We hire out camera and survey aircraft to inspection crews, who fly them hard and bring them back scraped, dusty and sometimes bent. We want our own 15-inch long range FPV quadcopter, supplied without battery, straps or screw-on video aerial.

1. Volume is 1,000 a year. It is a middle-priced product: cost matters, but so does time off hire.
2. Payload is 5 kg, carried on top with the battery or slung below on 20 mm straps.
3. It flies on our eight-cell batteries: 33.6 V full, 16 Ah, about 3 kg, XT90 plug.
4. Each rotor's shaft and its supporting structure must take an upward pull of 73 N. All rotors together must lift at least 1.5 times the laden weight.
5. It must hover for 25 minutes without payload, and hold its 915 MHz control link at 8 km in open country.
6. Our mass budget without battery is 2,080 g.
7. With propellers turning it must fit a 1 m square, and stand no more than 120 mm high without battery.
8. Spares must interchange with our fleet: motor feet with four M4 screws on a 30 mm circle, M6 propeller shafts, boards on a 30.5 mm square with M3 screws, a 19 mm camera with M2 side screws, and an SMA socket for the video aerial.
9. The camera must set by hand anywhere from level to 35 degrees up, and stay there.
10. A depot hand must be able to change a propeller or a broken arm with hand tools, without soldering or taking out the boards.
11. It works from -10 to 40 °C in dust, but not in rain.

The maker has machining, grinding, sheet and tube work, printing, moulding of plastics and rubber, heat treatment, surface finishing and board assembly, with casting and forging suppliers and the usual trade catalogues. It does not cut carbon laminate.

# The design

**What the rotors must do**

I expect 2.56 kg without battery. With a 3 kg battery and 5 kg of payload that is 10.6 kg, or 104 N: 26 N a rotor.

A 381 mm disc has 0.114 m² of area. Ideal hover power is 26^1.5 / √(2 × 1.225 × 0.114) = 251 W. At 65% blade efficiency that is 386 W a rotor. At 4,800 rpm (503 rad/s) it takes 0.77 N m.

The structural case is 73 N upward at one motor.

**Choosing the layout**

| Choice | Taken | Alternative and why it loses |
|---|---|---|
| Rotor spacing | 485 mm fore and aft, 477 mm across | Filling the 1 m square puts rotors 619 mm apart. Each arm grows by 98 mm and bends about 2.6 times as far |
| Frame | Four separate arms between two plates | One-piece X: a bent arm scraps the whole frame and the boards must come out |
| Arm | Flat bar, pocketed from below | A 20 x 1 mm tube is stiffer (2,700 mm⁴ against about 900) and lighter, but needs root clamps and a separate motor mount |
| Drive | Direct, motor under propeller | A 3:1 gear needs only 0.57 N m from the motor, but puts gears and more bearings in the dust |

The spacing leaves 96 mm between left and right discs at the motors, and about 240 mm at the ends of the battery pad. Battery and top payload must stay within that outline.

**An arm that bends but comes off quickly**

Carbon laminate would be stiffer for its weight, but the maker doesn't cut it. I use 7075-T6, 27 mm wide and 10 mm thick. A solid arm would weigh about 290 g (0.105 litre × 2.8); pockets bring it to about 119 g. They leave a 1 mm skin, two side walls thinning from 4.6 to 1.8 mm, and a zigzag rib.

- Stress at the first pocket outside the bolt: 73 N × 265 mm = 19.3 N m. With 1,070 mm⁴ and 5.7 mm to the lower face, that is about 104 MPa, against a yield of about 500.
- Deflection: 73 × 265³ / (3 × 71,000 × 900) = 7 mm.
- First resonance: 10.4 N/mm with 0.38 kg at the end gives 26 Hz. Laden hover turns at 80 Hz.

One M4 bolt and one M3 screw hold each arm. Its root forks round the board-stack screw, so the arm draws out with the boards in place.

**Motor and thrust path**

The stator is 47 mm across and 15 mm high, with 12 slots and 14 poles. At 420 rpm/V it gives 60 / (2π × 420) = 0.0227 N m/A: 1.0 N m at 45 A and 1.7 N m at 75 A. Hover therefore stays below the rated torque. The gap to the magnets is 0.37 mm.

Two shielded 8 x 16 x 5 bearings sit 28 mm apart. An M4 end screw clamps both inner rings and a spacer against the shaft's collar. Lift passes through metal to the lower bearing's shoulder, with no glue in the path. The propeller sits on a serrated seat under an M6 lock nut.

**Power, heat and wiring**

The speed controller limits each motor to 75 A, and the flight board holds total bursts to the plug's 180 A. Laden hover draws about 63 A (4 × 386 W / 83% motor and controller efficiency / 29.6 V), or 50 A with better blades; the plug is specified for 90 A, but makers often rate an XT90 lower for steady use, so its heating is to be tested.

I estimate 17 W of controller loss in laden hover at 0.6 N m with better blades, and 17 × (0.77 / 0.6)² = 28 W at 0.77 N m. Two 54 x 11 mm gap pads, squeezed to 4.5 mm, lead it into the frame: 0.0045 / (6 × 0.00119) = 0.63 K/W, so 11 to 18 K across the pads.

Three 3.3 mm leads run along each arm under two tape wraps. The battery leads are tied to posts, which take the pull of unplugging. The control aerial hangs behind and below the metal deck.

**Materials and processes at 1,000 a year**

| Pieces | Material | Process and what it asks |
|---|---|---|
| Arms, three plates | 7075-T6 | Milled from plate, anodised; pocket corners of 2.6 or 3 mm radius suit a 5 mm cutter |
| Posts | 6061-T6 | Turned, tapped, anodised |
| Motor base, bell cap | 7075-T6 | Turned, then milled, anodised |
| Bearing spacer | 7075-T6 | Turned |
| Flux ring | Mild steel | Turned from tube, painted; 2.1 mm wall at the magnets |
| Shaft | 420 stainless | Turned, hardened, ground |
| Propellers, camera cheeks | PA6-GF30 | Moulded; draft and even walls |
| Tail holder | TPU | Moulded with one slide; clips strip off the core |
| Battery pad | Rubber | Die-cut |
| Two boards | FR4 | Etched, placed, reflowed |

Wound stators, magnets, bearings, camera, radio units, connectors and fasteners are bought.

**Building and repairing it**

1. Clamp the arms between the middle and bottom plates; add the posts.
2. Build the motors and screw them on from below.
3. Fit the gap pads and speed controller; solder the motor and battery leads.
4. Add the flight board, radio units, cheeks, camera and tail holder.
5. Tape the leads, then fit the top plate, pad and balanced propellers.

To change an arm, cut two tapes, undo four motor screws, one bolt and one root screw, slacken the board-stack screw in the arm's fork by half a turn, and pull.

**Check against the brief**

| Need | Verdict |
|---|---|
| 1,000 a year, middle price | Processes suit the volume; not costed: pieces and assembly must be priced before release |
| 5 kg payload | Hover torque 0.77 of 1.0 N m by calculation; to be tested, with the capacitors' heating. Slots of 24 x 5 mm take the 20 mm straps; their 6.5 mm outer webs need a pull test |
| Battery | Voltage and connector met: XT90, and 33.6 V on 50 V capacitors and 60 V bridges; the plug's heating at 63 A is open |
| 73 N at each rotor | Arm holds at about 104 MPa of 500; shaft holds, as lift adds only 73 N / 8.8 mm² = 8 MPa to its slimmest link, the M4 end screw; the plates' clamp and the propeller root to be tested |
| 1.5 times laden weight | 2.0 to 2.4 calculated at 180 A; to be tested |
| 25 minutes | 5.56 kg takes about 707 W at 65% blade and 83% motor efficiency; 80% of 474 Wh then lasts 32 minutes; to be tested |
| 8 km link | To be tested; first set the free-space loss of 110 dB against the radio's power and the receiver's sensitivity |
| 2,080 g | Missed: about 2.40 kg of pieces plus 0.16 kg of leads. All four arms together weigh only 476 g, so slimming them can't save the 480 g of excess: can you allow 2.6 kg? |
| 1 m square, 120 mm high | Met: 866 x 858 mm, 96.5 mm |
| Fleet interfaces | Met: four M4 on a 30 mm circle, M6 shafts, M3 on a 30.5 mm square, 19 mm camera with M2 side screws, SMA socket |
| Camera 0 to 35 degrees | Range met, 0 to 40; holding by screw friction to be tested |
| Arm and propeller change | Met: one M6 nut frees a propeller; the steps above free an arm, with boards and solder untouched |
| -10 to 40 °C, dust | Shielded bearings, but open motors and boards; heat to be tested, as are dust and a cold start |

Trade-offs, of which the last two stay open:

- Aluminium arms stay bent after a hard crash.
- The motor may not reach 73 N of thrust: at 65% blade efficiency, 1.7 N m gives about 57 N (26 × 1.7 / 0.77).
- Changing a motor needs soldering.
- There are no legs. The aircraft stands on 4 mm bolt heads, so a slung load must be laid out beside it before take-off. Can your crews work that way? If not, it needs legs, for which the height limit leaves 23.5 mm.
- The lens stands about level with the cheeks, without a guard. The cheeks must reach further forward to shield it, which isn't in the model yet.

Two parts must pass their tests before release, because either could bring the aircraft down:

- The propeller blades are 7 mm thick at the root, measured along the shaft. At 5 mm, full pull would put roughly 80 MPa of bending there plus 11 MPa from spinning, which is high for damp glass-filled nylon; 7 mm brings the bending down to 80 × (5 / 7)² = 41 MPa. They still need a spin test first, and a few roots sawn open to look for voids.
- The speed controller carries eight capacitors, good for 36 A of ripple. I estimate 26 A at a hover current of 50 A; at 63 A it is 26 × 63 / 50 = 33 A, and six capacitors would be rated for only 27 A. As 36 A is only 3 A above an estimate, their heating in a laden hover is to be tested.

design.py (build123d, millimetres) builds the pieces and their assembly, and ends with product, the parts list, where each made piece names the folder of its shop programs. Its other words: bodies: what moves as one, the first standing still; joins: how the copies of a body hold; joints: a tree, each at 0 in the pose drawn; holds_by: the pair that keeps a setting, or hand, or load; stops: copies that meet at the end of a range; cables: drawn only; order: each copy with the way it comes from, and how far; show: about six seconds of the product at work; in_place: wound, tied or threaded where it sits; carries: the load of its use; yearly: how many are made in a year; spec: the ratings, loads, sizes and flows of such a product; drives: what moves each axis; tools: tool points with their payload; balances: it walks, flies, swims or balances. Part 1 of 2:

FILE: design.py
"""15-inch long range FPV quadcopter. The nose points to -x, the left side to -y."""
import functools
import math

from build123d import *


UP = (Align.CENTER, Align.CENTER, Align.MIN)
DOWN = (Align.CENTER, Align.CENTER, Align.MAX)

# ---------------------------------------------------------------- screws
M2_CLEAR, M3_CLEAR, M4_CLEAR = 2.2, 3.2, 4.2
PITCH = {2: 0.4, 3: 0.5, 4: 0.7, 6: 1.0}
TAP_DRILL = {3: 2.5, 4: 3.3}
BUTTON_HEAD = {3: (5.7, 1.65, 2), 4: (7.6, 2.2, 2.5)}  # ISO 7380: diameter, height, key
CAP_HEAD = {2: (3.8, 2, 1.5), 3: (5.5, 3, 2.5), 4: (7, 4, 3)}  # ISO 4762
PRESS_NUT_D, PRESS_NUT_SHANK, PRESS_NUT_H = 5.6, M4_CLEAR + 0.08, 1.5  # the teeth of its knurl, 4.7 across, broach the plate and are left off

# ---------------------------------------------------------------- frame
# Arms and plates are 7075-T6, pocketed from below to the weight of the solid carbon laminate of such frames, which this shop can't cut
ARM_T, PLATE_T, TOP_T = 10, 3, 3
SKIN, RIB, POCKET_CORNER, PLATE_POCKET_CORNER = 1, 1.2, 2.6, 3  # of the pockets
POST_D, POST_H, POST_THREAD = 6, 25, 10
Z_BOTTOM = CAP_HEAD[4][1]  # it stands on the heads of the four arm bolts
Z_ARM = Z_BOTTOM + PLATE_T
Z_DECK = Z_ARM + ARM_T
Z_BAY = Z_DECK + PLATE_T
Z_TOP = Z_BAY + POST_H

ARM_ANGLE, ARM_OFFSET = 45, 4  # each arm's centre line meets the x axis this far from the middle
ARM_REACH, ARM_W = 337, 27  # along that line to the motor; the motor diagonal is 680
ARM_BOLT_AT, EAR_END, EAR_W = 66, 79, 30
ROOT_GAP = 0.05  # the mitred roots of a left and a right arm butt together between the plates
FORK_PLAY = 2  # from the stack screw's axis: the root forks round it, so a broken arm draws out with the boards in place
TRUSS, TRUSS_BAYS, ARM_WALLS = (72, 311), 9, (4.6, 1.8)  # a zigzag rib takes the twist between two walls, which thin toward the motor
ROOT_POCKETS = [(23, 36.5, 10.5), (45, 61, 9.5)]  # from, to, half the width
MOTOR_POCKET, MOTOR_FLOOR = [(-25.4, 15.8), (-17, 19.8), (0, 21.8), (15, 18.2)], 2.5  # from the motor's axis
TIP_POCKET = [(16.5, 17.6), (22.5, 17.4), (28.6, 13.2), (38, 2.8)]
PAD_OUTLINE = [(-35, 13.5, 20), (-18, 21.5, 8), (0, 23.5, 30), (13, 21, 6), (17, 19, 3), (22, 19.5, 4), (30, 14.5, 4), (34, 9, 3), (43, 4.5, 4)]  # from the motor's axis
TIP_HOLE_AT = 34
SHAFT_END_HOLE = 14  # room for the shaft's end screw
STACK = 30.5  # board stack, 30.5 mm square M3
FRONT_POST, MID_POST, REAR_POST, TAIL_POST = (-114, 21.5), (39, 22.5), (135, 20), (154, 19.5)
VTX_X, VTX_HOLES = 101, 36
BAY_HOLES_X, BAY_HOLES = -81, 20  # spare 20 mm square pattern in the front bay
BAY_SLOTS = [(-48, 0, 16, 8), (101, 0, 22, 10)]  # x, y, length, width: air for the bay and the transmitter

PAYLOAD_SLOTS = [(x, 0, 5, 24) for x in (-39, 39)]  # in the bottom plate, for the 20 mm straps of a slung load
# Pockets under the plates: from, to, half the width
TOP_POCKETS = [(-115, -99, 17.5), (-97, -70, 19), (-68, -45, 19), (-43, -34, 18), (-32, -12, 25), (-10, 10, 25), (12, 32, 25), (34, 43, 18), (45, 68, 20), (70, 91, 18), (93, 122, 18)]
BOTTOM_POCKETS = [(-34, -20.5, 17), (-10, 10, 28), (20.5, 34, 17)]
MID_POCKETS = [(-117, -97, 17.5), (-95, -67, 18.5), (-65, -38, 17), (46, 77, 20), (79, 87, 13), (89, 113, 18), (115, 130, 13), (132, 158, 15.5)]

# Half outlines from nose to tail: x, y, corner radius
TOP_OUTLINE = [(-118, 10, 3), (-122, 15, 2), (-122, 23, 3), (-116, 27, 4), (-108, 26, 5), (-100, 21.5, 6), (-68, 21.5, 8), (-52, 27.5, 8), (50, 27.5, 8), (58, 23.5, 6),
               (82, 23.5, 4), (87, 20.5, 4), (110, 20.5, 4), (117, 26, 4), (152, 25.5, 10), (165, 22, 5), (170, 12.5, 2), (128, 12.5, 3)]
TOP_SLOT = (104, 0, 18, 5)
TOP_VENTS = [(-90, y, 10, 4) for y in (-7, 7)]  # only their front ends stand out from under the pad
MID_NOSE = [(-121, 6, 3), (-131, 10, 2), (-131, 20, 3), (-116, 27.5, 4), (-109, 26, 4), (-103, 20.5, 5)]
MID_TAIL = [(84, 23.5, 4), (88, 20.5, 4), (106, 20.5, 4), (112, 26, 4), (156, 25.5, 4), (161, 21, 3)]
MID_FRONT_WAIST, MID_REAR_WAIST, MID_WEB = 21.5, 23.5, 36
BOTTOM_WEB, BOTTOM_END = 33, 48
PAD_X, PAD_L, PAD_W, PAD_T, PAD_CORNER = 1, 184, 35, 2, 1.5

# ---------------------------------------------------------------- motor 4715, 12 slots, 14 poles, 420 rpm/V; z = 0 on the arm
MOTOR_PCD = 30  # motor foot, 4 x M4 on a 30 mm circle
BASE_D, BASE_H = 46, 7
BASE_SLOT_R, BASE_SLOT_W, BASE_SLOT_ANGLE, LEAD_NOTCH_W = 17, 9.5, 14, 12
SHOULDER_D, HUB_D, HUB_BORE, HUB_TOP = 22, 20, 14, 39
HUB_RELIEF_D, HUB_LAND = 16.6, 2  # between the bearings' two lands the hub is bored out
PILOT_D = HUB_D - 0.1  # the stator slides over the upper bearing's seat without squeezing it
BEARING_D, BEARING_OD, BEARING_W, BEARING_SPLIT = 8, 16, 5, 10.6  # 688-2Z
Z_BEARINGS = (1, HUB_TOP - BEARING_W)
STATOR_D, STATOR_H, Z_STATOR, SLOTS = 47, 15, 15.5, 12
YOKE_D, TOOTH_W, SHOE_T, SLOT_GAP, END_TURN = 24.4, 4, 1.1, 2.6, 4.5  # a tooth carries a whole pole's flux
POLES, MAGNET_T, MAGNET_H, MAGNET_ANGLE = 14, 1.5, 15, 20
BELL_D, RING_ID, Z_RING, Z_RIM = 55, 50.8, 9.5, 33.5  # the ring's wall carries the magnets' flux at 1.6 T
SKIRT_ID, Z_SKIRT = 53.2, 14.5  # under the magnets the ring is bored out, as a ledge for balancing putty
BOND = 0.03  # glue line behind a magnet
SPIGOT_D = RING_ID - 0.03  # glued in the ring
Z_TEETH, MAGNET_PLAY = 26.5, 0.4  # teeth of the spigot space the magnets, with so many degrees of play
Z_SPIGOT, CAP_BORE, Z_CAP_FLOOR, Z_CAP_EDGE, Z_CAP_CROWN = 30.5, 48.4, 40, 43, 46
CAP_RELIEF_D, Z_CAP_RELIEF = 52.6, 35  # above the spigot the rim is bored out, which also holds balancing putty
CAP_CHAMFER, CAP_LAND_D, BOSS_D, Z_SEAT = 1.5, 50, 20, 54
SPOKES, SPOKE_W, VENT_R0, VENT_R1, VENT_CORNER, VENT_CHAMFER = 6, 3.5, 11.5, 24, 2.5, 0.5
SERRATIONS, SERRATION_DEPTH = 12, 0.4  # grooves in the seat; the lands between them grip the propeller's hub
STATOR_FIT, CAP_FIT = 0.07, 0.03  # pressed into H7 bores; on the diameter
JOURNAL_D = BEARING_D - 0.01  # g5: the shaft slides through both bearings by hand
SEAT_D = BEARING_OD + 0.02  # the outer rings slide in and are bonded with retaining compound for 180 C, so their fit doesn't hang on the hub's warmth
# The end screw clamps washer, inner rings and spacer against the shaft's collar: lift goes through metal to the lower bearing's shoulder.
# The spacer is as long as the land between the outer rings, to 0.02, which the bearings' own end play takes up
SPACER_L, SPACER_BORE = Z_BEARINGS[1] - Z_BEARINGS[0] - BEARING_W, 8.1
SPACER_RIM_D, SPACER_RIM_W = 13.4, 2
COLLAR_D, PROP_SHAFT_D, Z_THREAD, Z_SHAFT_TIP = 10.4, 6, 64, 79.5
Z_SHAFT_END = Z_BEARINGS[0] + 0.5  # short of the washer, whatever the bearings' widths
Z_SHAFT_STEP = Z_SEAT - 1
END_THREAD = 9  # M4 for the screw that keeps the bell on
WASHER_D, WASHER_T = 10, 1  # it touches the inner ring only
LEAD_D, LEAD_PITCH, SLEEVE_END = 3.3, 3.4, 38  # 14 AWG silicone wire
LEAD_BOW = (31, 62)  # where the leads swing round the arm nut
TAPE_W, TAPE_T, TAPE_AT = 24, 0.5, (106, 243)

# ---------------------------------------------------------------- propeller 15 x 10, three blades; z = 0 in the middle of the hub
PROP_HUB_D, PROP_HUB_H, PROP_BORE, BLADES = 23, 13, 6.03, 3  # for the M6 propeller shaft
CORE_HOLES, CORE_HOLE_D, CORE_HOLE_R, CORE_HOLE_DEPTH = 6, 4.2, 7.2, 10  # keep the hub's walls even
DRAFT, CAMBER, TRAILING_EDGE = 1, 0.035, 0.8
BLADE = [  # radius, chord, twist, middle of the chord forward and up, thickness
    (6, 16, 26, 0, 0.6, 6.5), (12, 21.5, 28, 0.2, 0.9, 7), (20, 26.5, 30, 0.4, 1.4, 7), (30, 31, 31.5, 0.6, 2, 6.5), (40, 33.8, 32.5, 0.7, 2.4, 5.9),
    (50, 34.8, 33, 0.9, 2.7, 5.3), (62, 34.5, 32, 1.2, 2.8, 4.7), (75, 33.1, 29.5, 1.4, 2.8, 4.2), (90, 30.6, 26.5, 1.6, 2.7, 3.7), (110, 26.6, 23, 1.7, 2.6, 3.2),
    (130, 22.5, 19.5, 1.7, 2.5, 2.8), (150, 18.6, 16.5, 1.7, 2.5, 2.4), (165, 15.9, 14.5, 1.5, 2.5, 2.1), (176, 13.9, 13.5, 1.3, 2.5, 1.8),
    (183, 12.5, 13, 1, 2.5, 1.6), (187.5, 10, 12.5, 0.1, 2.3, 1.4), (190.5, 5, 12.5, -2.1, 1.9, 1.2)]
# Name, side along x, side along y, turning sense seen from above, angle of the first blade.
ROTORS = [("front left", -1, -1, -1, 82.5), ("front right", -1, 1, 1, 73.5), ("rear right", 1, 1, -1, 82), ("rear left", 1, -1, 1, 65)]

# ---------------------------------------------------------------- camera and its cheeks; heights from the bay's floor
CAMERA_W, CAMERA_FRONT, CAMERA_BACK = 19, 5, 6  # 19 mm micro camera, M2 side holes
LENS_D, LENS_END = 14, 16
CAMERA_X, CAMERA_Z, TILT, TILT_MAX = -124, 14.5, 15, 40
CAMERA_THREAD, WAVE_WASHER_T = 5, 0.5
CHEEK_T, CHEEK_FILLET, SLEEVE_D = 3.5, 1.5, 10.5  # a sleeve slides over its post, is as long, and is nipped between the plates
SLEEVE_BORE, BORE_DRAFT = POST_D + 0.35, 0.5  # at its mouths; the draft leaves 0.13 of play in the middle
SLEEVE_CORE = (6.5, 5, 7.5)  # a cored hole keeps the sleeve's foot thin: length, width, distance from the post
CHEEK_OUTLINE = [(-114, 0), (-129, 0), (-140, 10), (-140, 15), (-135, 24.8), (-114, 24.8)]
CHEEK_HOLE = (-134.5, 10.5)
STOP_L, STOP_T = 6, 1.5  # ends the camera's tilt both ways

# ---------------------------------------------------------------- tail
HOLDER_FRONT, HOLDER_ROOF, HOLDER_END, HOLDER_TOP, HOLDER_DROP = 147, 170, 187, 24, 11  # behind the deck it has a roof, and reaches down to the aerial
HOLDER_WALL, HOLDER_EDGE, HOLDER_RAKE, HOLDER_COLLAR_D = 2.5, 2, 5, 9  # its front leans back for the mould's shut-off; collars reach the top plate
HOLDER_BORE = POST_D + 0.2  # at the mouth; the draft narrows it until the soft sleeve grips its post
HOLDER_OUTLINE = [(HOLDER_FRONT - 1, 25.3, 5), (158, 25.3, 6), (166, 15, 6), (HOLDER_END, 12.5, 3)]
HOLDER_ROOM = [(HOLDER_FRONT - 5, 14.3, 0), (157.3, 14.3, 4), (160, 18.8, 1), (164.6, 12.7, 6), (HOLDER_END - HOLDER_WALL, 10.3, 1)]  # cored out round the sleeves
SMA_BOSS_D, SMA_BOSS_END, SMA_BOSS_EDGE = 18, 195, 2
SMA_WELL_D, SMA_WELL_FLOOR = 13, 190  # the nut lies sunk in the boss, with room for a socket wrench
AERIAL_X, AERIAL_Z, AERIAL_SPAN, AERIAL_D, AERIAL_MIDDLE = 175, -6, 186, 6, 54  # 915 MHz dipole
AERIAL_SEAT, AERIAL_THROAT, AERIAL_MOUTH = 5.8, 5.2, 7  # it snaps from below into two soft clips, which grip it
SMA_KEY_GAP, SMA_KEY_W, SMA_HEXAGON = 8.2, 2, 2  # two ribs keep the socket's hexagon from turning
SMA_Z, SMA_D, SMA_HOLE, SMA_AF, SMA_THREAD = 12.5, 6.35, 6.5, 8, 13  # SMA bulkhead socket, 1/4-36; the pilot screws the video aerial on before plugging in
SMA_SEAT = HOLDER_END - HOLDER_WALL - 0.5
PLUG_X, PLUG_Z, PLUG_ANGLE = 171, 33.5, 36
PLUG_W, PLUG_T, PLUG_L, PLUG_PITCH, POWER_LEAD_D = 22, 10.5, 31, 11, 6.3  # XT90, 8 AWG silicone wire
TIE_W, TIE_T, TIE_HEAD, TIE_Z, TIE_ANGLE = 2.5, 1, (3.5, 4.5, 4.5), 11, 17  # each battery lead is tied to a post, which takes the pull of unplugging

# ---------------------------------------------------------------- boards
BOARD_T, GROMMET_HOLE, GROMMET_D, GROMMET_FLANGE = 1.6, 4, 6.5, 3
GROMMET_H = BOARD_T + 2 * GROMMET_FLANGE
ESC_L, ESC_W, FC_W, BOARD_CORNER = 58, 68, 40, 4
TONGUE_END, TONGUE_W = 74.5, 23  # the speed controller runs on between the battery leads and carries its capacitors
Z_ESC = Z_BAY + PRESS_NUT_H + GROMMET_FLANGE
Z_FC = Z_ESC + GROMMET_H
PHASE_X, PHASE_Y = (4.5, 13.5, 22.5), 31.6  # motor pads, mirrored both ways
POWER_PAD = (24.5, 9)  # plus on the left
CAP_D, CAP_L, CAP_PITCH, CAP_LEG_D, CAP_HOLE = 10, 12.5, 5, 0.6, 0.9
CAP_X, CAP_Y = (36.5, 47, 57.5, 68), 5.25
# Under each row of transistors and motor pads a soft pad leads the heat into the middle plate and the arms, which lie in the propellers' wash
GAP_PAD_L, GAP_PAD_Y, GAP_PAD_T = 54, (22.5, 33.5), Z_ESC - Z_BAY
FOAM_L, FOAM_W, FOAM_T = 16, 10, 2
DAMPER_X, DAMPER_W = 65, 8  # foam under the tongue's end
PLUG_GRIP = 0.04
SOCKET_INSET, SOCKET_H, SOCKET_BACK, SOCKET_MOUTH, SOCKET_DEPTH, PLUG_OUT = 3.4, 2.9, 1.7, 2.6, 3, 2  # JST SH, 1 mm pitch
# Sockets: pins, x, y, turn (the mouth looks to -y at 0). No two have as many pins, so each plug fits its own only
FC_EDGE = FC_W / 2 - SOCKET_INSET
ESC_SOCKET = (8, -ESC_L / 2 + SOCKET_INSET, 0, -90)
FC_SOCKETS = {"Harness": (8, -FC_EDGE, 4.2, -90), "Camera": (3, -FC_EDGE, -6.2, -90), "Video": (5, FC_EDGE, 4.8, 90), "Signal": (4, FC_EDGE, -4.5, 90),
              "Buzzer": (2, -6.5, FC_EDGE, 180), "GPS": (6, 3, FC_EDGE, 180)}  # Signal: the receiver's; GPS: free, for a satellite and compass unit
STANDOFF_H, VTX_L, VTX_W, VTX_BELLY, VTX_EAR_T, VTX_FIN_H = 10, 44, 28, 6, 2, 3  # the transmitter's case
RECEIVER_X, RECEIVER_SIZE = 138, (18, 12, 4)
BUZZER_AT, BUZZER_D, BUZZER_H = (-70, -9), 13, 10
WIRE_D, WIRE_PITCH, PIGTAIL_D, COAX_D = 0.8, 1, 1.8, 1.2  # 30 AWG signal wire, RG178 and 1.13 coaxial cable


# ================================================================ helpers
def outline(corners):
    """A face through corners (x, y, radius)."""
    with BuildSketch() as sketch:
        Polygon(*[c[:2] for c in corners], align=None)
        for x, y, radius in corners:
            if radius:
                fillet(sketch.vertices().sort_by_distance((x, y, 0))[0], radius)
    face = sketch.face()
    return face if face.normal_at().Z > 0 else -face


def both_sides(half):
    """A half outline on the +y side, completed by its mirror image."""
    return half + [(x, -y, r) for x, y, r in reversed(half)]


def four(x, y):
    return [(sx * x, sy * y) for _, sx, sy, _, _ in ROTORS]


def pair(x, y):
    return [(x, -y), (x, y)]


def on_arm(along, across=0.0):
    """Plan position of a point of the rear right arm."""
    c, s = math.cos(math.radians(ARM_ANGLE)), math.sin(math.radians(ARM_ANGLE))
    return ARM_OFFSET + along * c - across * s, along * s + across * c


def in_arm(x, y):
    """The same point in the arm's own coordinates."""
    c, s = math.cos(math.radians(ARM_ANGLE)), math.sin(math.radians(ARM_ANGLE))
    return (x - ARM_OFFSET) * c + y * s, y * c - (x - ARM_OFFSET) * s


def arm_edge(across, y):
    """Where a line along the rear right arm reaches y."""
    return on_arm((y - on_arm(0, across)[1]) / math.sin(math.radians(ARM_ANGLE)), across)


def polar(radius, angle):
    return radius * math.cos(math.radians(angle)), radius * math.sin(math.radians(angle))


def lean(height, angle=DRAFT):
    return height * math.tan(math.radians(angle))


def half_section(points):
    """The face that is revolved about z: points are (radius, z)."""
    with BuildSketch(Plane.XZ) as sketch:
        Polygon(*points, align=None)
    return sketch.sketch


def drafted(face, height, angle=DRAFT):
    """A face on z = 0, raised or sunk by height with sides that lean in."""
    with BuildPart() as prism:
        extrude(face, amount=height, dir=(0, 0, 1))
        draft(prism.faces().filter_by(Axis.Z, reverse=True), Plane.XY, math.copysign(1, height) * angle)
    return prism.part


def bays(rows, corner=PLATE_POCKET_CORNER):
    """Pockets along x, as (face, thickness of the floor)."""
    return [(outline(both_sides([(x0, half, corner), (x1, half, corner)])), SKIN) for x0, x1, half in rows]


def flat_piece(face, thickness, holes, slots=(), pockets=()):
    """A routed plate: holes are {diameter: places}, slots (x, y, size in x, size in y), pockets in the underside (face, floor)."""
    with BuildPart() as plate:
        with BuildSketch():
            add(face)
            for diameter, places in holes.items():
                with Locations(*places):
                    Circle(diameter / 2, mode=Mode.SUBTRACT)
            for x, y, length, width in slots:
                with Locations((x, y)):
                    SlotOverall(max(length, width), min(length, width), rotation=90 * (width > length), mode=Mode.SUBTRACT)
        extrude(amount=thickness)
        for pocket, floor in pockets:
            extrude(pocket, amount=thickness - floor, dir=(0, 0, 1), mode=Mode.SUBTRACT)
    return plate.part


STACK_HOLES = four(STACK / 2, STACK / 2)
ARM_BOLTS = four(*on_arm(ARM_BOLT_AT))
MID_POSTS = four(*MID_POST)
HOLDER_POSTS = pair(*TAIL_POST)
END_POSTS = pair(*FRONT_POST) + pair(*REAR_POST) + HOLDER_POSTS
VTX_POSTS = [(VTX_X + x, y) for x, y in four(VTX_HOLES / 2, VTX_HOLES / 2)]
CAPACITORS = [place for x in CAP_X for place in pair(x, CAP_Y)]
MOTOR_HOLES = [polar(MOTOR_PCD / 2, 45 + 90 * k) for k in range(4)]


# ================================================================ frame
def arm_pockets():
    (start, end), (thick, thin) = TRUSS, ARM_WALLS
    nodes = [(start + (end - start) * k / TRUSS_BAYS, (-1) ** k * (ARM_W / 2 + RIB / 2 - thick + (thick - thin) * k / TRUSS_BAYS)) for k in range(TRUSS_BAYS + 1)]
    nodes = [(start, -nodes[0][1]), *nodes, (end, -nodes[-1][1])]
    with BuildSketch() as truss:
        for corners in zip(nodes, nodes[1:], nodes[2:]):
            add(offset(outline([(x, y, 0) for x, y in corners]), -RIB / 2, mode=Mode.PRIVATE))
        fillet(truss.vertices(), POCKET_CORNER)
    pad = [(outline(both_sides([(ARM_REACH + x, y, POCKET_CORNER) for x, y in half])), floor) for half, floor in ((MOTOR_POCKET, MOTOR_FLOOR), (TIP_POCKET, SKIN))]
    return bays(ROOT_POCKETS, POCKET_CORNER) + [(face, SKIN) for face in truss.faces().sort_by(Axis.X)] + pad


def make_arm():
    """Root and holes are symmetric, so one arm fits all four corners."""
    half, mitre = ARM_W / 2, ROOT_GAP * math.sqrt(2)
    screw, aside = in_arm(STACK / 2, STACK / 2)
    fork = aside + FORK_PLAY
    side = [(screw + FORK_PLAY, fork, POCKET_CORNER), (fork + mitre, fork, 1), (half + mitre, half, 1)] + [(ARM_REACH + x, y, r) for x, y, r in PAD_OUTLINE]
    holes = {M3_CLEAR: pair(*in_arm(*MID_POST)) + [(ARM_REACH + TIP_HOLE_AT, 0)],
             M4_CLEAR: [(ARM_BOLT_AT, 0)] + [(ARM_REACH + x, y) for x, y in MOTOR_HOLES],
             SHAFT_END_HOLE: [(ARM_REACH, 0)]}
    return flat_piece(outline(both_sides(side)), ARM_T, holes, pockets=arm_pockets())


def ear(width, web):
    """The clamping ear over the rear right arm, from the side web to its rear corner."""
    return [(*arm_edge(width / 2, web), 12), (*on_arm(EAR_END, width / 2), 5), (*on_arm(EAR_END, -width / 2), 5)]


def ahead(corners):
    """The same corners on the front arm."""
    return [(-x, y, r) for x, y, r in reversed(corners)]


def make_middle_plate():
    front = ahead(ear(EAR_W, MID_WEB) + [(*arm_edge(-EAR_W / 2, MID_FRONT_WAIST), 4)])
    rear = ear(EAR_W, MID_WEB) + [(*arm_edge(-EAR_W / 2, MID_REAR_WAIST), 4)]
    spare = [(BAY_HOLES_X + x, y) for x, y in four(BAY_HOLES / 2, BAY_HOLES / 2)]
    holes = {M3_CLEAR: MID_POSTS + END_POSTS + VTX_POSTS + spare, M4_CLEAR: ARM_BOLTS + STACK_HOLES}
    return flat_piece(outline(both_sides(MID_NOSE + front + rear + MID_TAIL)), PLATE_T, holes, BAY_SLOTS, bays(MID_POCKETS))


def make_bottom_plate():
    crotch = arm_edge(-ARM_W / 2, BOTTOM_END - arm_edge(-ARM_W / 2, 0)[0])
    rear = ear(ARM_W, BOTTOM_WEB) + [(*crotch, 12)]
    rear[0] = (*on_arm(62, ARM_W / 2), 40)
    rear = [(8, BOTTOM_WEB, 15)] + rear
    return flat_piece(outline(both_sides(ahead(rear) + rear)), PLATE_T, {M3_CLEAR: MID_POSTS + STACK_HOLES, M4_CLEAR: ARM_BOLTS}, PAYLOAD_SLOTS, bays(BOTTOM_POCKETS))


def make_top_plate():
    return flat_piece(outline(both_sides(TOP_OUTLINE)), TOP_T, {M3_CLEAR: MID_POSTS + END_POSTS}, [TOP_SLOT] + TOP_VENTS, bays(TOP_POCKETS))


def make_battery_pad():
    with BuildPart() as pad:
        with BuildSketch():
            RectangleRounded(PAD_L, PAD_W, PAD_CORNER)
        extrude(amount=PAD_T)
    return pad.part


def make_post():
    with BuildPart() as post:
        Cylinder(POST_D / 2, POST_H, align=UP)
        chamfer(post.edges().filter_by(GeomType.CIRCLE), 0.3)
        Cylinder(TAP_DRILL[3] / 2, POST_H, align=UP, mode=Mode.SUBTRACT)
        with Locations((0, 0, 0), (0, 0, POST_H - POST_THREAD)):
            Cylinder(3 / 2, POST_THREAD, align=UP, mode=Mode.SUBTRACT)
    return post.part


def make_tape():
    """Cloth tape wound round the arm and its three leads; z = 0 under the arm."""
    leads, top = 1.5 * LEAD_PITCH + 0.4, ARM_T + LEAD_D + 0.3
    with BuildPart() as tape:
        with BuildSketch(Plane.YZ):
            inside = Polygon((-ARM_W / 2, 0), (ARM_W / 2, 0), (ARM_W / 2, ARM_T), (leads, top), (-leads, top), (-ARM_W / 2, ARM_T), align=None)
            offset(amount=TAPE_T)
            add(inside, mode=Mode.SUBTRACT)
        extrude(amount=TAPE_W / 2, both=True)
    return tape.part


# ================================================================ motor
def base_windows():
    """Three lightening slots and the notch for the leads."""
    with BuildSketch() as windows:
        for angle in (-90, 0, 90):
            SlotArc(Edge.make_circle(BASE_SLOT_R, start_angle=angle - BASE_SLOT_ANGLE, end_angle=angle + BASE_SLOT_ANGLE), BASE_SLOT_W)
        with Locations((-BASE_D / 2, 0)):
            RectangleRounded(BASE_D - 2 * BASE_SLOT_R + BASE_SLOT_W, LEAD_NOTCH_W, 3)
    return windows.sketch


def make_motor_base():
    seat, bore, relief, hub, foot = SEAT_D / 2, HUB_BORE / 2, HUB_RELIEF_D / 2, (HUB_D + STATOR_FIT) / 2, BASE_D / 2
    lower, upper, pilot, stator_top = Z_BEARINGS[0] + BEARING_W, Z_BEARINGS[1], PILOT_D / 2, Z_STATOR + STATOR_H
    with BuildPart() as base:
        revolve(half_section([(seat + 0.3, 0), (foot - 0.5, 0), (foot, 0.5), (foot, BASE_H - 0.5), (foot - 0.5, BASE_H), (SHOULDER_D / 2, BASE_H), (SHOULDER_D / 2, Z_STATOR),
                              (hub, Z_STATOR), (hub, stator_top), (pilot, stator_top + 1), (pilot, HUB_TOP - 0.5), (pilot - 0.5, HUB_TOP), (seat + 0.3, HUB_TOP), (seat, HUB_TOP - 0.3),
                              (seat, upper), (bore, upper), (bore, upper - HUB_LAND), (relief, upper - HUB_LAND), (relief, lower + HUB_LAND), (bore, lower + HUB_LAND),
                              (bore, lower), (seat, lower), (seat, 0.3)]), Axis.Z)
        extrude(base_windows(), amount=BASE_H, dir=(0, 0, 1), mode=Mode.SUBTRACT)
        with Locations(*MOTOR_HOLES):
            Cylinder(4 / 2, BASE_H, align=UP, mode=Mode.SUBTRACT)
    return base.part


def make_stator_core():
    """The stack of 0.35 mm laminations."""
    with BuildPart() as core:
        with BuildSketch():
            Circle(STATOR_D / 2)
            Circle(STATOR_D / 2 - SHOE_T, mode=Mode.SUBTRACT)
            with PolarLocations(STATOR_D / 2, SLOTS, start_angle=180 / SLOTS):
                Rectangle(4 * SHOE_T, SLOT_GAP, mode=Mode.SUBTRACT)
            with PolarLocations((STATOR_D - SHOE_T) / 4, SLOTS):
                Rectangle((STATOR_D - SHOE_T) / 2, TOOTH_W)
            Circle(YOKE_D / 2)
            Circle(HUB_D / 2, mode=Mode.SUBTRACT)
        extrude(amount=STATOR_H)
        with Locations((0, 0, 0)):
            Cone(HUB_D / 2 + 0.5, HUB_D / 2, 0.5, align=UP, mode=Mode.SUBTRACT)
    return core.part


def make_winding():
    """Twelve coils and the ring of their connections; z = 0 under the core."""
    inner, outer = YOKE_D / 2 + 0.7, STATOR_D / 2 - SHOE_T - 0.9
    with BuildPart() as coil:
        for radius, overhang in ((inner, END_TURN - 1.5), (outer, END_TURN)):
            with BuildSketch(Plane.YZ.offset(radius)):
                with Locations((0, STATOR_H / 2)):
                    SlotOverall(STATOR_H + 2 * overhang, 2 * radius * math.tan(math.pi / SLOTS) - 0.8, rotation=90)
        loft(ruled=True)
        Box(STATOR_D, TOOTH_W, STATOR_H, align=UP, mode=Mode.SUBTRACT)
    with BuildPart() as winding:
        with PolarLocations(0, SLOTS):
            add(coil.part)
        revolve(half_section([(14, -END_TURN - 0.5), (17, -END_TURN - 0.5), (17, -1.5), (14, -1.5)]), Axis.Z)
    return winding.part


def make_lead_sleeve():
    """The three lead-outs in their heat-shrink sleeve."""
    top, width = Z_STATOR - END_TURN - 0.5, 3 * LEAD_PITCH + 0.8
    with BuildPart() as sleeve:
        with BuildSketch(Plane.XZ):
            add(outline([(-14, top, 0), (-18, top, 0), (-18, LEAD_D + 0.9, 2), (-SLEEVE_END, LEAD_D + 0.9, 1), (-SLEEVE_END, 0.1, 0), (-14, 0.1, 4)]))
        extrude(amount=width / 2, both=True)
    return sleeve.part


def make_flux_ring():
    bore, skirt, outside, ledge, top = RING_ID / 2, SKIRT_ID / 2, BELL_D / 2, Z_SKIRT - Z_RING, Z_RIM - Z_RING
    with BuildPart() as ring:
        revolve(half_section([(skirt, 0), (outside - 0.3, 0), (outside, 0.3), (outside, top - 0.3), (outside - 0.3, top), (bore + 0.3, top), (bore, top - 0.3),
                              (bore, ledge + skirt - bore), (skirt, ledge)]), Axis.Z)
    return ring.part


def make_magnet():
    back = RING_ID / 2 - BOND
    with BuildPart() as magnet:
        revolve(half_section([(back - MAGNET_T, 0), (back, 0), (back, MAGNET_H), (back - MAGNET_T, MAGNET_H)]), Axis.Z, MAGNET_ANGLE)
    return magnet.part


def cap_vents():
    with BuildSketch() as vents:
        Circle(VENT_R1)
        Circle(VENT_R0, mode=Mode.SUBTRACT)
        with PolarLocations(VENT_R1 / 2 + 1, SPOKES):
            Rectangle(VENT_R1, SPOKE_W, mode=Mode.SUBTRACT)
        fillet(vents.vertices(), VENT_CORNER)
    return vents.sketch


def make_bell_cap():
    bore, spigot, rim, boss = BEARING_D / 2, SPIGOT_D / 2, BELL_D / 2, BOSS_D / 2
    with BuildPart() as cap:
        revolve(half_section([(bore, Z_CAP_FLOOR + 0.3), (bore + 0.3, Z_CAP_FLOOR), (CAP_RELIEF_D / 2, Z_CAP_FLOOR), (CAP_RELIEF_D / 2, Z_CAP_RELIEF),
                              (CAP_BORE / 2, Z_CAP_RELIEF), (CAP_BORE / 2, Z_TEETH), (spigot - 0.4, Z_TEETH), (spigot, Z_TEETH + 0.4),
                              (spigot, Z_RIM), (rim, Z_RIM), (rim, Z_CAP_EDGE - CAP_CHAMFER), (rim - CAP_CHAMFER, Z_CAP_EDGE), (CAP_LAND_D / 2, Z_CAP_EDGE),
                              (boss, Z_CAP_CROWN), (boss, Z_SEAT - 0.5), (boss - 0.5, Z_SEAT), (bore, Z_SEAT)]), Axis.Z)
        with BuildSketch(Plane.XY.offset(Z_CAP_FLOOR)):
            add(cap_vents())
        extrude(amount=Z_SEAT - Z_CAP_FLOOR, mode=Mode.SUBTRACT)
        crown = cap.faces().filter_by(GeomType.CONE).sort_by(SortBy.AREA)[-1]
        chamfer([edge for edge in crown.edges() if all(boss + 1 < math.hypot(v.X, v.Y) < VENT_R1 + 0.1 for v in edge.vertices())], VENT_CHAMFER)
        with BuildSketch(Plane.XY.offset(Z_TEETH)):
            with PolarLocations(0, POLES):
                Polygon((0, 0), polar(BELL_D, -MAGNET_PLAY / 2), polar(BELL_D, MAGNET_ANGLE + MAGNET_PLAY / 2), align=None)
        extrude(amount=Z_SPIGOT - Z_TEETH, mode=Mode.SUBTRACT)
        with Locations((0, 0, Z_SEAT)), PolarLocations(boss / 2 + 1, SERRATIONS):
            Box(boss, SERRATION_DEPTH * math.sqrt(2), SERRATION_DEPTH * math.sqrt(2), rotation=(45, 0, 0), mode=Mode.SUBTRACT)
    return cap.part


def make_shaft():
    journal, seat = JOURNAL_D / 2, (BEARING_D + CAP_FIT) / 2
    top, step = PROP_SHAFT_D / 2, Z_SHAFT_STEP
    with BuildPart() as shaft:
        revolve(half_section([(0, Z_SHAFT_END + END_THREAD + 4), (TAP_DRILL[4] / 2, Z_SHAFT_END + END_THREAD + 3), (TAP_DRILL[4] / 2, Z_SHAFT_END + END_THREAD), (2, Z_SHAFT_END + END_THREAD), (2, Z_SHAFT_END),
                              (journal - 0.3, Z_SHAFT_END), (journal, Z_SHAFT_END + 0.3), (journal, HUB_TOP), (COLLAR_D / 2, HUB_TOP), (COLLAR_D / 2, Z_CAP_FLOOR), (seat, Z_CAP_FLOOR),
                              (seat, step - 0.4), (seat - 0.4, step), (top, step), (top, Z_SHAFT_TIP - 0.7), (top - 0.7, Z_SHAFT_TIP), (1, Z_SHAFT_TIP), (0, Z_SHAFT_TIP - 1.7)]), Axis.Z)
    return shaft.part


def make_bearing_spacer():
    """z = 0 in its middle."""
    bore, end, rim = SPACER_BORE / 2, SPACER_L / 2, SPACER_RIM_W / 2
    half = [(SPACER_RIM_D / 2, rim), (COLLAR_D / 2, rim), (COLLAR_D / 2, end), (bore + 0.3, end), (bore, end - 0.3)]
    with BuildPart() as spacer:
        revolve(half_section([(r, -z) for r, z in reversed(half)] + half), Axis.Z)
    return spacer.part


def make_ring(bore, outside, height):
    with BuildPart() as ring:
        Cylinder(outside / 2, height, align=UP)
        Cylinder(bore / 2, height, align=UP, mode=Mode.SUBTRACT)
    return ring.part


# ================================================================ propeller
def mean_line(row, s):
    """A point of the blade's camber line: s is 0 at the leading edge and 1 at the trailing edge."""
    radius, chord, twist, forward, up, _ = row
    across, rise = polar(chord * (0.5 - s), twist)
    return Vector(radius, forward + across, up + rise + 4 * CAMBER * chord * (s * (1 - s) - 0.125))


def blade_section(row):
    """An aerofoil whose two faces both look along the mould's pull."""
    def half_thickness(s):
        return row[5] * 5 * (0.2969 * math.sqrt(s) - 0.126 * s - 0.3516 * s ** 2 + 0.2843 * s ** 3 - 0.1036 * s ** 4) * (1 - 0.3 * TRAILING_EDGE / row[5]) + TRAILING_EDGE / 2 * s

    upper, lower = ([mean_line(row, s) + Vector(0, 0, side * half_thickness(s)) for s in (0.05, 0.17, 0.35, 0.55, 0.78, 1)] for side in (1, -1))
    back, belly = (Edge.make_spline(points, parameters=[0, 0.14, 0.33, 0.54, 0.77, 1]) for points in (upper, lower))
    nose = 0.055 * row[1]
    return Wire([back, Edge.make_line(upper[-1], lower[-1]), belly, Edge.make_bezier(lower[0], lower[0] - belly.tangent_at(0) * nose, upper[0] - back.tangent_at(0) * nose, upper[0])])


@functools.cache
def propeller_blank():
    """The anticlockwise propeller before its bore is cut."""
    hub, half = PROP_HUB_D / 2, PROP_HUB_H / 2
    with BuildPart() as propeller:
        revolve(half_section([(0, -half), (hub - lean(half), -half), (hub, 0), (hub - lean(half), half), (0, half)]).rotate(Axis.Z, 180 / BLADES), Axis.Z)
        with PolarLocations(0, BLADES):
            add(Solid.make_loft([blade_section(row) for row in BLADE]))
        with Locations((0, 0, -half)), PolarLocations(CORE_HOLE_R, CORE_HOLES, start_angle=180 / CORE_HOLES):
            Cone(CORE_HOLE_D / 2, CORE_HOLE_D / 2 - lean(CORE_HOLE_DEPTH), CORE_HOLE_DEPTH, align=UP, mode=Mode.SUBTRACT)
    return propeller.part


def make_propeller_ccw():
    with BuildPart() as propeller:
        add(propeller_blank())
        Cylinder(PROP_BORE / 2, PROP_HUB_H, mode=Mode.SUBTRACT)
    return propeller.part


def make_propeller_cw():
    with BuildPart() as propeller:
        add(mirror(make_propeller_ccw(), Plane.XZ, mode=Mode.PRIVATE))
    return propeller.part


# ================================================================ nose and tail
@functools.cache
def cheek_cores():
    """The sleeve's bore and the hole beside it, as cored from below to half its height."""
    length, width, aside = SLEEVE_CORE
    with BuildPart() as cores:
        with BuildSketch():
            with Locations(FRONT_POST):
                Circle(SLEEVE_BORE / 2)
                with Locations((0, -aside)):
                    RectangleRounded(length, width, 1)
        extrude(amount=POST_H / 2, taper=BORE_DRAFT)
    return cores.part


def make_right_cheek():
    """Slid over the front post; x and y as in the aircraft, z = 0 on the bay's floor."""
    (x, y), inside, sleeve = FRONT_POST, CAMERA_W / 2, SLEEVE_D / 2
    back, foot = CAMERA_X + CAMERA_BACK, sleeve + lean(y - inside)
    knee = CAMERA_Z - lean(CAMERA_BACK, TILT_MAX / 2)
    with BuildPart() as cheek:
        with BuildSketch(Plane.XZ.offset(-inside)):
            Polygon(*CHEEK_OUTLINE, align=None)
        extrude(amount=CHEEK_T, dir=(0, 1, 0))
        draft(cheek.faces().filter_by(Axis.Y, reverse=True), Plane.ZX.offset(inside), DRAFT)
        with BuildSketch():
            with BuildLine():
                Polyline((x - sleeve, y), (x - foot, inside), (x + foot, inside), (x + sleeve, y))
                ThreePointArc((x + sleeve, y), (x, y + sleeve), (x - sleeve, y))
            make_face()
        extrude(amount=POST_H)
        fillet(cheek.edges().filter_by(Axis.Z).sort_by_distance((x - foot, inside + CHEEK_T, POST_H / 2))[0], CHEEK_FILLET)
        with BuildSketch(Plane.XZ.offset(-inside)):
            Polygon((back, 0), (back + STOP_L, 0), (back + STOP_L, knee + STOP_L / math.tan(math.radians(TILT_MAX))), (back, knee), align=None)
        extrude(amount=STOP_T, dir=(0, -1, 0))
        with BuildSketch(Plane.XZ.offset(-inside)):
            with Locations((CAMERA_X, CAMERA_Z)):
                Circle(M2_CLEAR / 2)
            with Locations(CHEEK_HOLE):
                Circle(M3_CLEAR / 2)
        extrude(amount=CHEEK_T, dir=(0, 1, 0), mode=Mode.SUBTRACT)
        add([cheek_cores(), cheek_cores().mirror(Plane.XY.offset(POST_H / 2))], mode=Mode.SUBTRACT)
    return cheek.part


def make_left_cheek():
    with BuildPart() as cheek:
        add(mirror(make_right_cheek(), Plane.XZ, mode=Mode.PRIVATE))
    return cheek.part


def make_camera_body():
    """Origin on the tilt axis; it looks along -x."""
    with BuildPart() as camera:
        with BuildSketch(Plane.YZ.offset(-CAMERA_FRONT)):
            RectangleRounded(CAMERA_W, CAMERA_W, 1.5)
        extrude(amount=CAMERA_FRONT + CAMERA_BACK)
        chamfer(camera.faces().sort_by(Axis.X)[0].edges(), 1)
        with BuildSketch(Plane.YZ.offset(-CAMERA_FRONT)):
            Circle(LENS_D / 2 + 0.5)
        extrude(amount=-2)
        with Locations((0, -CAMERA_W / 2, 0), (0, CAMERA_W / 2, 0)):
            Cylinder(2 / 2, 2 * CAMERA_THREAD, rotation=(90, 0, 0), mode=Mode.SUBTRACT)
    return camera.part


def make_lens():
    """M12 lens barrel along z, from the camera's collar."""
    length = LENS_END - CAMERA_FRONT - 2
    with BuildPart() as lens:
        revolve(half_section([(0, 0), (6, 0), (6, 3), (LENS_D / 2, 3.5), (LENS_D / 2, length - 0.6), (LENS_D / 2 - 0.6, length), (5, length), (5, length - 1), (0, length - 1)]), Axis.Z)
    return lens.part


def make_lens_glass():
    with BuildPart() as glass:
        with BuildSketch(Plane.XZ):
            with BuildLine():
                Polyline((0, 1.8), (0, 0), (5, 0), (5, 0.5))
                TangentArc((0, 1.8), (5, 0.5), tangent=(1, 0))
            make_face()
        revolve(axis=Axis.Z)
    return glass.part


def holder_rake(behind=0):
    """All that lies ahead of the tail holder's leaning front."""
    with BuildPart() as rake:
        with BuildSketch(Plane.XZ):
            Polygon(*[(HOLDER_FRONT + x + lean(z, HOLDER_RAKE), z) for x, z in ((-20, -1), (behind, -1), (behind, POST_H), (-20, POST_H))], align=None)
        extrude(amount=2 * HOLDER_OUTLINE[0][1], both=True)
    return rake.part


def holder_bores():
    with BuildPart() as bores:
        with Locations(*HOLDER_POSTS):
            Cone(HOLDER_BORE / 2, HOLDER_BORE / 2 - lean(POST_H, BORE_DRAFT), POST_H, align=UP)
    return bores.part


def make_tail_holder():
    """A rounded block, hollow from below, slid over the tail posts; it carries both aerials. x and y as in the aircraft, z = 0 on the bay's floor."""
    plan, room_plan, ceiling = outline(both_sides(HOLDER_OUTLINE)), outline(both_sides(HOLDER_ROOM)), HOLDER_TOP - HOLDER_WALL
    behind_deck, boss, well, throat = Plane.YZ.offset(HOLDER_ROOF - 1), SMA_BOSS_D / 2, SMA_BOSS_END - SMA_WELL_FLOOR, AERIAL_THROAT / 2
    with BuildPart() as room:
        add([drafted(room_plan, HOLDER_TOP), drafted(room_plan, -HOLDER_DROP, -DRAFT)])
        with Locations((HOLDER_ROOF, 0, ceiling)):
            Box(HOLDER_END - HOLDER_ROOF, 2 * HOLDER_OUTLINE[0][1], HOLDER_WALL, align=(Align.MIN, Align.CENTER, Align.MIN), mode=Mode.SUBTRACT)
    with BuildPart() as socket_boss:
        revolve(half_section([(0, HOLDER_END - 1), (boss, HOLDER_END - 1), (boss - lean(SMA_BOSS_END - HOLDER_END + 1), SMA_BOSS_END), (0, SMA_BOSS_END)]), Axis.Z)
        fillet(socket_boss.faces().sort_by(Axis.Z)[-1].edges(), SMA_BOSS_EDGE)
        with Locations((0, 0, SMA_BOSS_END)):
            Cone(SMA_WELL_D / 2 - lean(well), SMA_WELL_D / 2, well, align=DOWN, mode=Mode.SUBTRACT)
    with BuildPart() as holder:
        add(drafted(plan, HOLDER_TOP))
        fillet(holder.faces().sort_by(Axis.Z)[-1].edges(), HOLDER_EDGE)
        add(drafted(plan.split(behind_deck), -HOLDER_DROP))
        with Locations(*[(x, y, ceiling) for x, y in HOLDER_POSTS]):
            Cone(HOLDER_COLLAR_D / 2, HOLDER_COLLAR_D / 2 - lean(POST_H - ceiling), POST_H - ceiling, align=UP)
        add([room.part, holder_rake(), holder_bores()], mode=Mode.SUBTRACT)
        with Locations(Location((0, 0, SMA_Z), (0, 90, 0))):
            add(socket_boss.part)
        with BuildSketch(Plane.XY.offset(ceiling)):
            with Locations((SMA_SEAT, 0)):
                Rectangle(2 * SMA_HEXAGON, SMA_KEY_GAP + 2 * SMA_KEY_W)
                Rectangle(SMA_HEXAGON, SMA_KEY_GAP, align=(Align.MAX, Align.CENTER), mode=Mode.SUBTRACT)
        extrude(amount=SMA_Z - SMA_KEY_GAP / 2 - SMA_KEY_W - ceiling)
        with Locations((SMA_SEAT, 0, SMA_Z)):
            Cylinder(SMA_HOLE / 2, SMA_BOSS_END - SMA_SEAT, rotation=(0, 90, 0), align=UP, mode=Mode.SUBTRACT)
        with BuildSketch(Plane.XZ):
            with Locations((AERIAL_X, AERIAL_Z)):
                Circle(AERIAL_SEAT / 2)
                mouth = [(throat, 0), (throat, -throat), (AERIAL_MOUTH / 2, -HOLDER_DROP - AERIAL_Z)]
                Polygon(*[(-x, z) for x, z in mouth], *reversed(mouth), align=None)
        extrude(amount=AERIAL_MIDDLE / 2, both=True, mode=Mode.SUBTRACT)
    return holder.part


def make_aerial():
    """T dipole along z: moulded middle, two wires, two end sleeves."""
    end, middle = AERIAL_SPAN / 2, AERIAL_MIDDLE / 2
    half = [(AERIAL_D / 2, middle - 1.5), (AERIAL_D / 2 - 1, middle), (0.7, middle), (0.7, end - 20), (1.3, end - 19), (1.3, end), (0, end)]
    with BuildPart() as aerial:
        revolve(half_section([(r, -z) for r, z in reversed(half)] + half), Axis.Z)
    return aerial.part


def make_sma_socket():
    """z = 0 where its hexagon bears on the wall."""
    with BuildPart() as socket:
        with BuildSketch():
            RegularPolygon(SMA_AF / 2, 6, major_radius=False)
        extrude(amount=-SMA_HEXAGON)
        Cylinder(2, 8, align=DOWN)
        Cylinder(SMA_D / 2, SMA_THREAD, align=UP)
        with Locations((0, 0, SMA_THREAD)):
            Cylinder(4.6 / 2, 2, align=DOWN, mode=Mode.SUBTRACT)
    return socket.part


def make_plug_housing():
    """XT90 with its rear cover, along x from the cover's back."""
    half, thick = PLUG_W / 2, PLUG_T / 2
    shape = [(-half, -thick, 1), (half - 3, -thick, 1), (half, -2, 1), (half, 2, 1), (half - 3, thick, 1), (-half, thick, 1)]
    with BuildPart() as plug:
        with BuildSketch(Plane.YZ):
            add(outline(shape))
        extrude(amount=PLUG_L)
        with BuildSketch(Plane.YZ.offset(PLUG_L)):
            add(outline([(y - math.copysign(1, y), z - math.copysign(1 if abs(z) > 2 else 0.4, z), 0.5) for y, z, _ in shape]))
        extrude(amount=-11, mode=Mode.SUBTRACT)
        with BuildSketch(Plane.YZ.offset(10)):  # the seam of the cover
            Rectangle(PLUG_W + 2, PLUG_T + 2)
            add(outline([(y - math.copysign(0.5, y), z - math.copysign(0.5, z), 0.5) for y, z, _ in shape]), mode=Mode.SUBTRACT)
        extrude(amount=0.8, mode=Mode.SUBTRACT)
        with Locations((15, 0, thick), (15, 0, -thick)):  # finger grips
            Box(6, 13, 1, mode=Mode.SUBTRACT)
        with BuildSketch(Plane.YZ):
            with Locations(*[(y, 0) for y in (-PLUG_PITCH / 2, PLUG_PITCH / 2)]):
                Circle(4.5 / 2)
        extrude(amount=PLUG_L, mode=Mode.SUBTRACT)
    return plug.part


def make_cable_tie():
    """Drawn aslant round a post and the lead that crosses it; x runs from the lead to the post."""
    length, width = POST_D + POWER_LEAD_D, POWER_LEAD_D * math.sqrt(2) + TIE_W
    with BuildPart() as tie:
        with BuildSketch():
            RectangleRounded(length + 2 * TIE_T, width + 2 * TIE_T, POST_D / 2 + TIE_T)
            RectangleRounded(length, width, POST_D / 2, mode=Mode.SUBTRACT)
        extrude(amount=TIE_W / 2, both=True)
        with Locations(((length + TIE_T) / 2, 0, 0)):
            Box(*TIE_HEAD, align=(Align.MIN, Align.CENTER, Align.CENTER))
    return tie.part


def make_plug_pin():
    with BuildPart() as pin:
        Cylinder(4.5 / 2, PLUG_L - 1.5, align=UP)
        chamfer(pin.edges().sort_by(Axis.Z)[-1], 0.8)
    return pin.part


# ================================================================ boards and units
def make_speed_controller():
    front, side, tongue = ESC_L / 2, ESC_W / 2, TONGUE_W / 2
    shape = outline(both_sides([(-front, side, BOARD_CORNER), (front, side, BOARD_CORNER), (front, tongue, 1), (TONGUE_END, tongue, BOARD_CORNER)]))
    legs = [(x + side * CAP_PITCH / 2, y) for x, y in CAPACITORS for side in (-1, 1)]
    return flat_piece(shape, BOARD_T, {GROMMET_HOLE: STACK_HOLES, CAP_HOLE: legs})


def make_flight_board():
    shape = outline(both_sides([(x, FC_W / 2, BOARD_CORNER) for x in (-FC_W / 2, FC_W / 2)]))
    return flat_piece(shape, BOARD_T, {GROMMET_HOLE: STACK_HOLES})


def make_gap_pad():
    """Drawn squeezed."""
    with BuildPart() as pad:
        Box(GAP_PAD_L, GAP_PAD_Y[1] - GAP_PAD_Y[0], GAP_PAD_T, align=UP)
    return pad.part

def make_grommet():
    big, small = GROMMET_D / 2, GROMMET_HOLE / 2
    with BuildPart() as grommet:
        revolve(half_section([(1.5, 0), (big - 0.5, 0), (big, 0.5), (big, GROMMET_FLANGE), (small, GROMMET_FLANGE), (small, GROMMET_FLANGE + BOARD_T), (big, GROMMET_FLANGE + BOARD_T),
                              (big, GROMMET_H - 0.5), (big - 0.5, GROMMET_H), (1.5, GROMMET_H)]), Axis.Z)
    return grommet.part


def make_signal_socket(pins):
    with BuildPart() as socket:
        with Locations((0, SOCKET_BACK, 0)):
            Box(pins + 2, SOCKET_BACK + SOCKET_MOUTH, SOCKET_H, align=(Align.CENTER, Align.MAX, Align.MIN))
        with Locations((0, -SOCKET_MOUTH, 0.6)):  # the cavity lies off centre, which keys the plug
            Box(pins + 0.8, SOCKET_DEPTH, 1.9, align=(Align.CENTER, Align.MIN, Align.MIN), mode=Mode.SUBTRACT)
    return socket.part


def make_signal_plug(pins):
    with BuildPart() as plug:
        with Locations((0, -SOCKET_MOUTH, 0.6)):
            Box(pins + 0.8 + PLUG_GRIP, SOCKET_DEPTH, 1.9, align=(Align.CENTER, Align.MIN, Align.MIN))
        with Locations((0, -SOCKET_MOUTH, 0.1)):
            Box(pins + 2, PLUG_OUT, SOCKET_H - 0.1, align=(Align.CENTER, Align.MAX, Align.MIN))
    return plug.part


def make_capacitor():
    """Stands on z = 0, its legs through the board."""
    with BuildPart() as capacitor:
        Cylinder(CAP_D / 2, CAP_L, align=UP)
        fillet(capacitor.edges().filter_by(GeomType.CIRCLE), 0.6)
        with GridLocations(CAP_PITCH, 0, 2, 1):
            Cylinder(CAP_LEG_D / 2, BOARD_T + 0.8, align=DOWN)
    return capacitor.part


def make_foam_tape():
    with BuildPart() as tape:
        Box(FOAM_L, FOAM_W, FOAM_T, align=UP)
    return tape.part


def make_foam_block():
    """Drawn squeezed."""
    with BuildPart() as block:
        Box(FOAM_L, DAMPER_W, Z_ESC - Z_BAY, align=UP)
    return block.part


def make_video_transmitter():
    """z = 0 under its four ears."""
    with BuildPart() as unit:
        with BuildSketch():
            RectangleRounded(VTX_L, VTX_W, 2)
            with Locations((-VTX_HOLES / 2, 0), (VTX_HOLES / 2, 0)):
                SlotCenterToCenter(VTX_HOLES, 7, rotation=90)
            with Locations(*four(VTX_HOLES / 2, VTX_HOLES / 2)):
                Circle(M3_CLEAR / 2, mode=Mode.SUBTRACT)
        extrude(amount=VTX_EAR_T)
        with BuildSketch():
            RectangleRounded(VTX_L, VTX_W, 2)
        extrude(amount=-VTX_BELLY)
        with Locations((0, 0, VTX_EAR_T)), GridLocations(0, 3, 1, 7):
            Box(VTX_L - 4, 1.2, VTX_FIN_H, align=UP)
    return unit.part


def make_receiver():
    with BuildPart() as receiver:
        Box(*RECEIVER_SIZE, align=UP)
        fillet(receiver.edges().filter_by(Axis.X), 1)
    return receiver.part


def make_buzzer():
    with BuildPart() as buzzer:
        Box(FOAM_L + 2, BUZZER_D, 2, align=UP)
        Cylinder(BUZZER_D / 2 - 0.3, BUZZER_H, align=UP)
        with Locations((0, 0, BUZZER_H)):
            Cylinder(1.2, 2, align=DOWN, mode=Mode.SUBTRACT)
    return buzzer.part


# ================================================================ standard parts
def make_button_screw(d, length):
    head, height, key = BUTTON_HEAD[d]
    with BuildPart() as screw:
        with BuildSketch(Plane.XZ):
            with BuildLine():
                Polyline((0.2 * head, height), (0, height), (0, -length), (0.38 * d, -length), (d / 2, 0.12 * d - length), (d / 2, 0), (head / 2, 0), (head / 2, 0.15 * height))
                RadiusArc((head / 2, 0.15 * height), (0.2 * head, height), -0.55 * head)
            make_face()
        revolve(axis=Axis.Z)
        with BuildSketch(Plane.XY.offset(height)):
            RegularPolygon(key / 2, 6, major_radius=False)
        extrude(amount=-0.6 * height, mode=Mode.SUBTRACT)
    return screw.part


def make_cap_screw(d, length):
    head, height, key = CAP_HEAD[d]
    with BuildPart() as screw:
        Cylinder(head / 2, height, align=UP)
        Cylinder(d / 2, length, align=DOWN)
        chamfer([screw.edges().filter_by(GeomType.CIRCLE).sort_by(Axis.Z)[k] for k in (0, -1)], 0.1 * d)
        with BuildSketch(Plane.XY.offset(height)):
            RegularPolygon(key / 2, 6, major_radius=False)
        extrude(amount=-0.55 * height, mode=Mode.SUBTRACT)
    return screw.part


def make_nut(d, flats, hexagon, height=None, flange=None):
    """A hexagon nut, with a collar for the nylon ring up to height, and a flange."""
    with BuildPart() as nut:
        with BuildSketch():
            RegularPolygon(flats / 2, 6, major_radius=False)
        extrude(amount=hexagon)
        Cone(0.475 * flats + 1.732 * hexagon, 0.475 * flats, hexagon, align=UP, mode=Mode.INTERSECT)
        if height:
            revolve(half_section([(0, hexagon), (0.47 * flats, hexagon), (0.47 * flats, height - 0.5), (0.4 * flats, height), (0, height)]), Axis.Z)
        if flange:
            revolve(half_section([(0, 0), (flange / 2, 0), (flange / 2, 0.8), (0.49 * flats, 1.5), (0, 1.5)]), Axis.Z)
        Cylinder(d / 2, height or hexagon, align=UP, mode=Mode.SUBTRACT)
    return nut.part


def make_press_nut():
    with BuildPart() as nut:
        Cylinder(PRESS_NUT_D / 2, PRESS_NUT_H, align=UP)
        Cylinder(PRESS_NUT_SHANK / 2, PRESS_NUT_H, align=DOWN)
        Cylinder(3 / 2, 2 * PRESS_NUT_H, mode=Mode.SUBTRACT)
    return nut.part


def make_standoff():
    with BuildPart() as standoff:
        with BuildSketch():
            RegularPolygon(5.5 / 2, 6, major_radius=False)
            Circle(3 / 2, mode=Mode.SUBTRACT)
        extrude(amount=STANDOFF_H)
    return standoff.part


# ================================================================ places
def heading(sx, sy):
    return math.degrees(math.atan2(sy * polar(1, ARM_ANGLE)[1], sx * polar(1, ARM_ANGLE)[0]))


def at(places, z, turn=(0, 0, 0)):
    return [Location((x, y, z), turn) for x, y in places]


def socket_place(socket, z):
    return Location((socket[1], socket[2], z + BOARD_T), (0, 0, socket[3]))


def beside_post(side, gap):
    """A point inboard of a rear middle post, square to the battery lead that passes it, and the lead's way there."""
    run, out = polar(1, TIE_ANGLE)
    return Vector(MID_POST[0] + gap * out, side * (MID_POST[1] - gap * run), Z_BAY + TIE_Z), Vector(run, side * out, 0)


def tie_place(side):
    middle, along = beside_post(side, POWER_LEAD_D / 2)
    outward = Vector(-side * along.Y, side * along.X, 0)
    return Plane(middle, x_dir=outward, z_dir=outward.cross(along + Vector(0, 0, 1))).location


FLIP = (180, 0, 0)
ARM_LINES = [Location((sx * ARM_OFFSET, 0, Z_ARM), (0, 0, heading(sx, sy))) for _, sx, sy, _, _ in ROTORS]
MOTORS = [line * Pos(ARM_REACH, 0, ARM_T) for line in ARM_LINES]
BELLS = [Location(motor.position, (0, 0, rotor[4])) for motor, rotor in zip(MOTORS, ROTORS)]
MAGNETS = [Location((0, 0, Z_SPIGOT - MAGNET_H), (0, 0, 360 * k / POLES)) for k in range(POLES)]  # north and south face inward by turns
CAMERA = Location((CAMERA_X, 0, Z_BAY + CAMERA_Z), (0, TILT, 0))
CHEEK_FACES = [CAMERA * Location((0, side * (CAMERA_W / 2 + CHEEK_T), 0), (-90 * side, 0, 0)) for side in (-1, 1)]
PLUG = Location((PLUG_X, 0, Z_BAY + PLUG_Z), (0, -PLUG_ANGLE, 0))
SMA = Location((SMA_SEAT, 0, Z_BAY + SMA_Z), (0, 90, 0))
SOCKETS = {name: socket_place(socket, Z_FC) for name, socket in FC_SOCKETS.items()}
LONG_SOCKETS = [socket_place(ESC_SOCKET, Z_ESC), SOCKETS["Harness"]]
PLUGGED = ("Camera", "Video", "Signal", "Buzzer")
FOAM_AT = [(RECEIVER_X, 0), BUZZER_AT]
Z_VTX = Z_BAY + STANDOFF_H

if __name__ == "__main__":
    arm, post, tape, grommet, foam = make_arm(), make_post(), make_tape(), make_grommet(), make_foam_tape()
    base, core, winding, sleeve = make_motor_base(), make_stator_core(), make_winding(), make_lead_sleeve()
    cap, ring, magnet, south_magnet, shaft, spacer = make_bell_cap(), make_flux_ring(), make_magnet(), make_magnet(), make_shaft(), make_bearing_spacer()
    inner_ring, outer_ring = make_ring(BEARING_D, BEARING_SPLIT, BEARING_W), make_ring(BEARING_SPLIT + 0.1, BEARING_OD, BEARING_W)
    washer, prop_nut, arm_nut, stack_nut = make_ring(4.3, WASHER_D, WASHER_T), make_nut(6, 10, 6, 8, 13), make_nut(4, 7, 4.2, 6, 10), make_nut(3, 5.5, 2.4, 4)
    m3x6, m3x8, m3x25 = (make_button_screw(3, length) for length in (6, 8, 25))
    m4x8, m4x10, m3x40, m4x25 = make_button_screw(4, 8), make_button_screw(4, 10), make_cap_screw(3, 40), make_cap_screw(4, 25)
    press_nut, standoff, camera_screw, pin = make_press_nut(), make_standoff(), make_cap_screw(2, 8), make_plug_pin()
    wave_washer = make_ring(M2_CLEAR, 5, WAVE_WASHER_T)
    socket, plug = ({name: make(pins) for name, (pins, *_) in FC_SOCKETS.items()} for make in (make_signal_socket, make_signal_plug))
    gap_pad, capacitor = make_gap_pad(), make_capacitor()
    cw, ccw, tie = make_propeller_cw(), make_propeller_ccw(), make_cable_tie()
    hub = Pos(0, 0, Z_SEAT + PROP_HUB_H / 2)
    assembly = Compound(children=[
        Location((0, 0, Z_DECK)) * make_middle_plate(),  # Middle plate-1
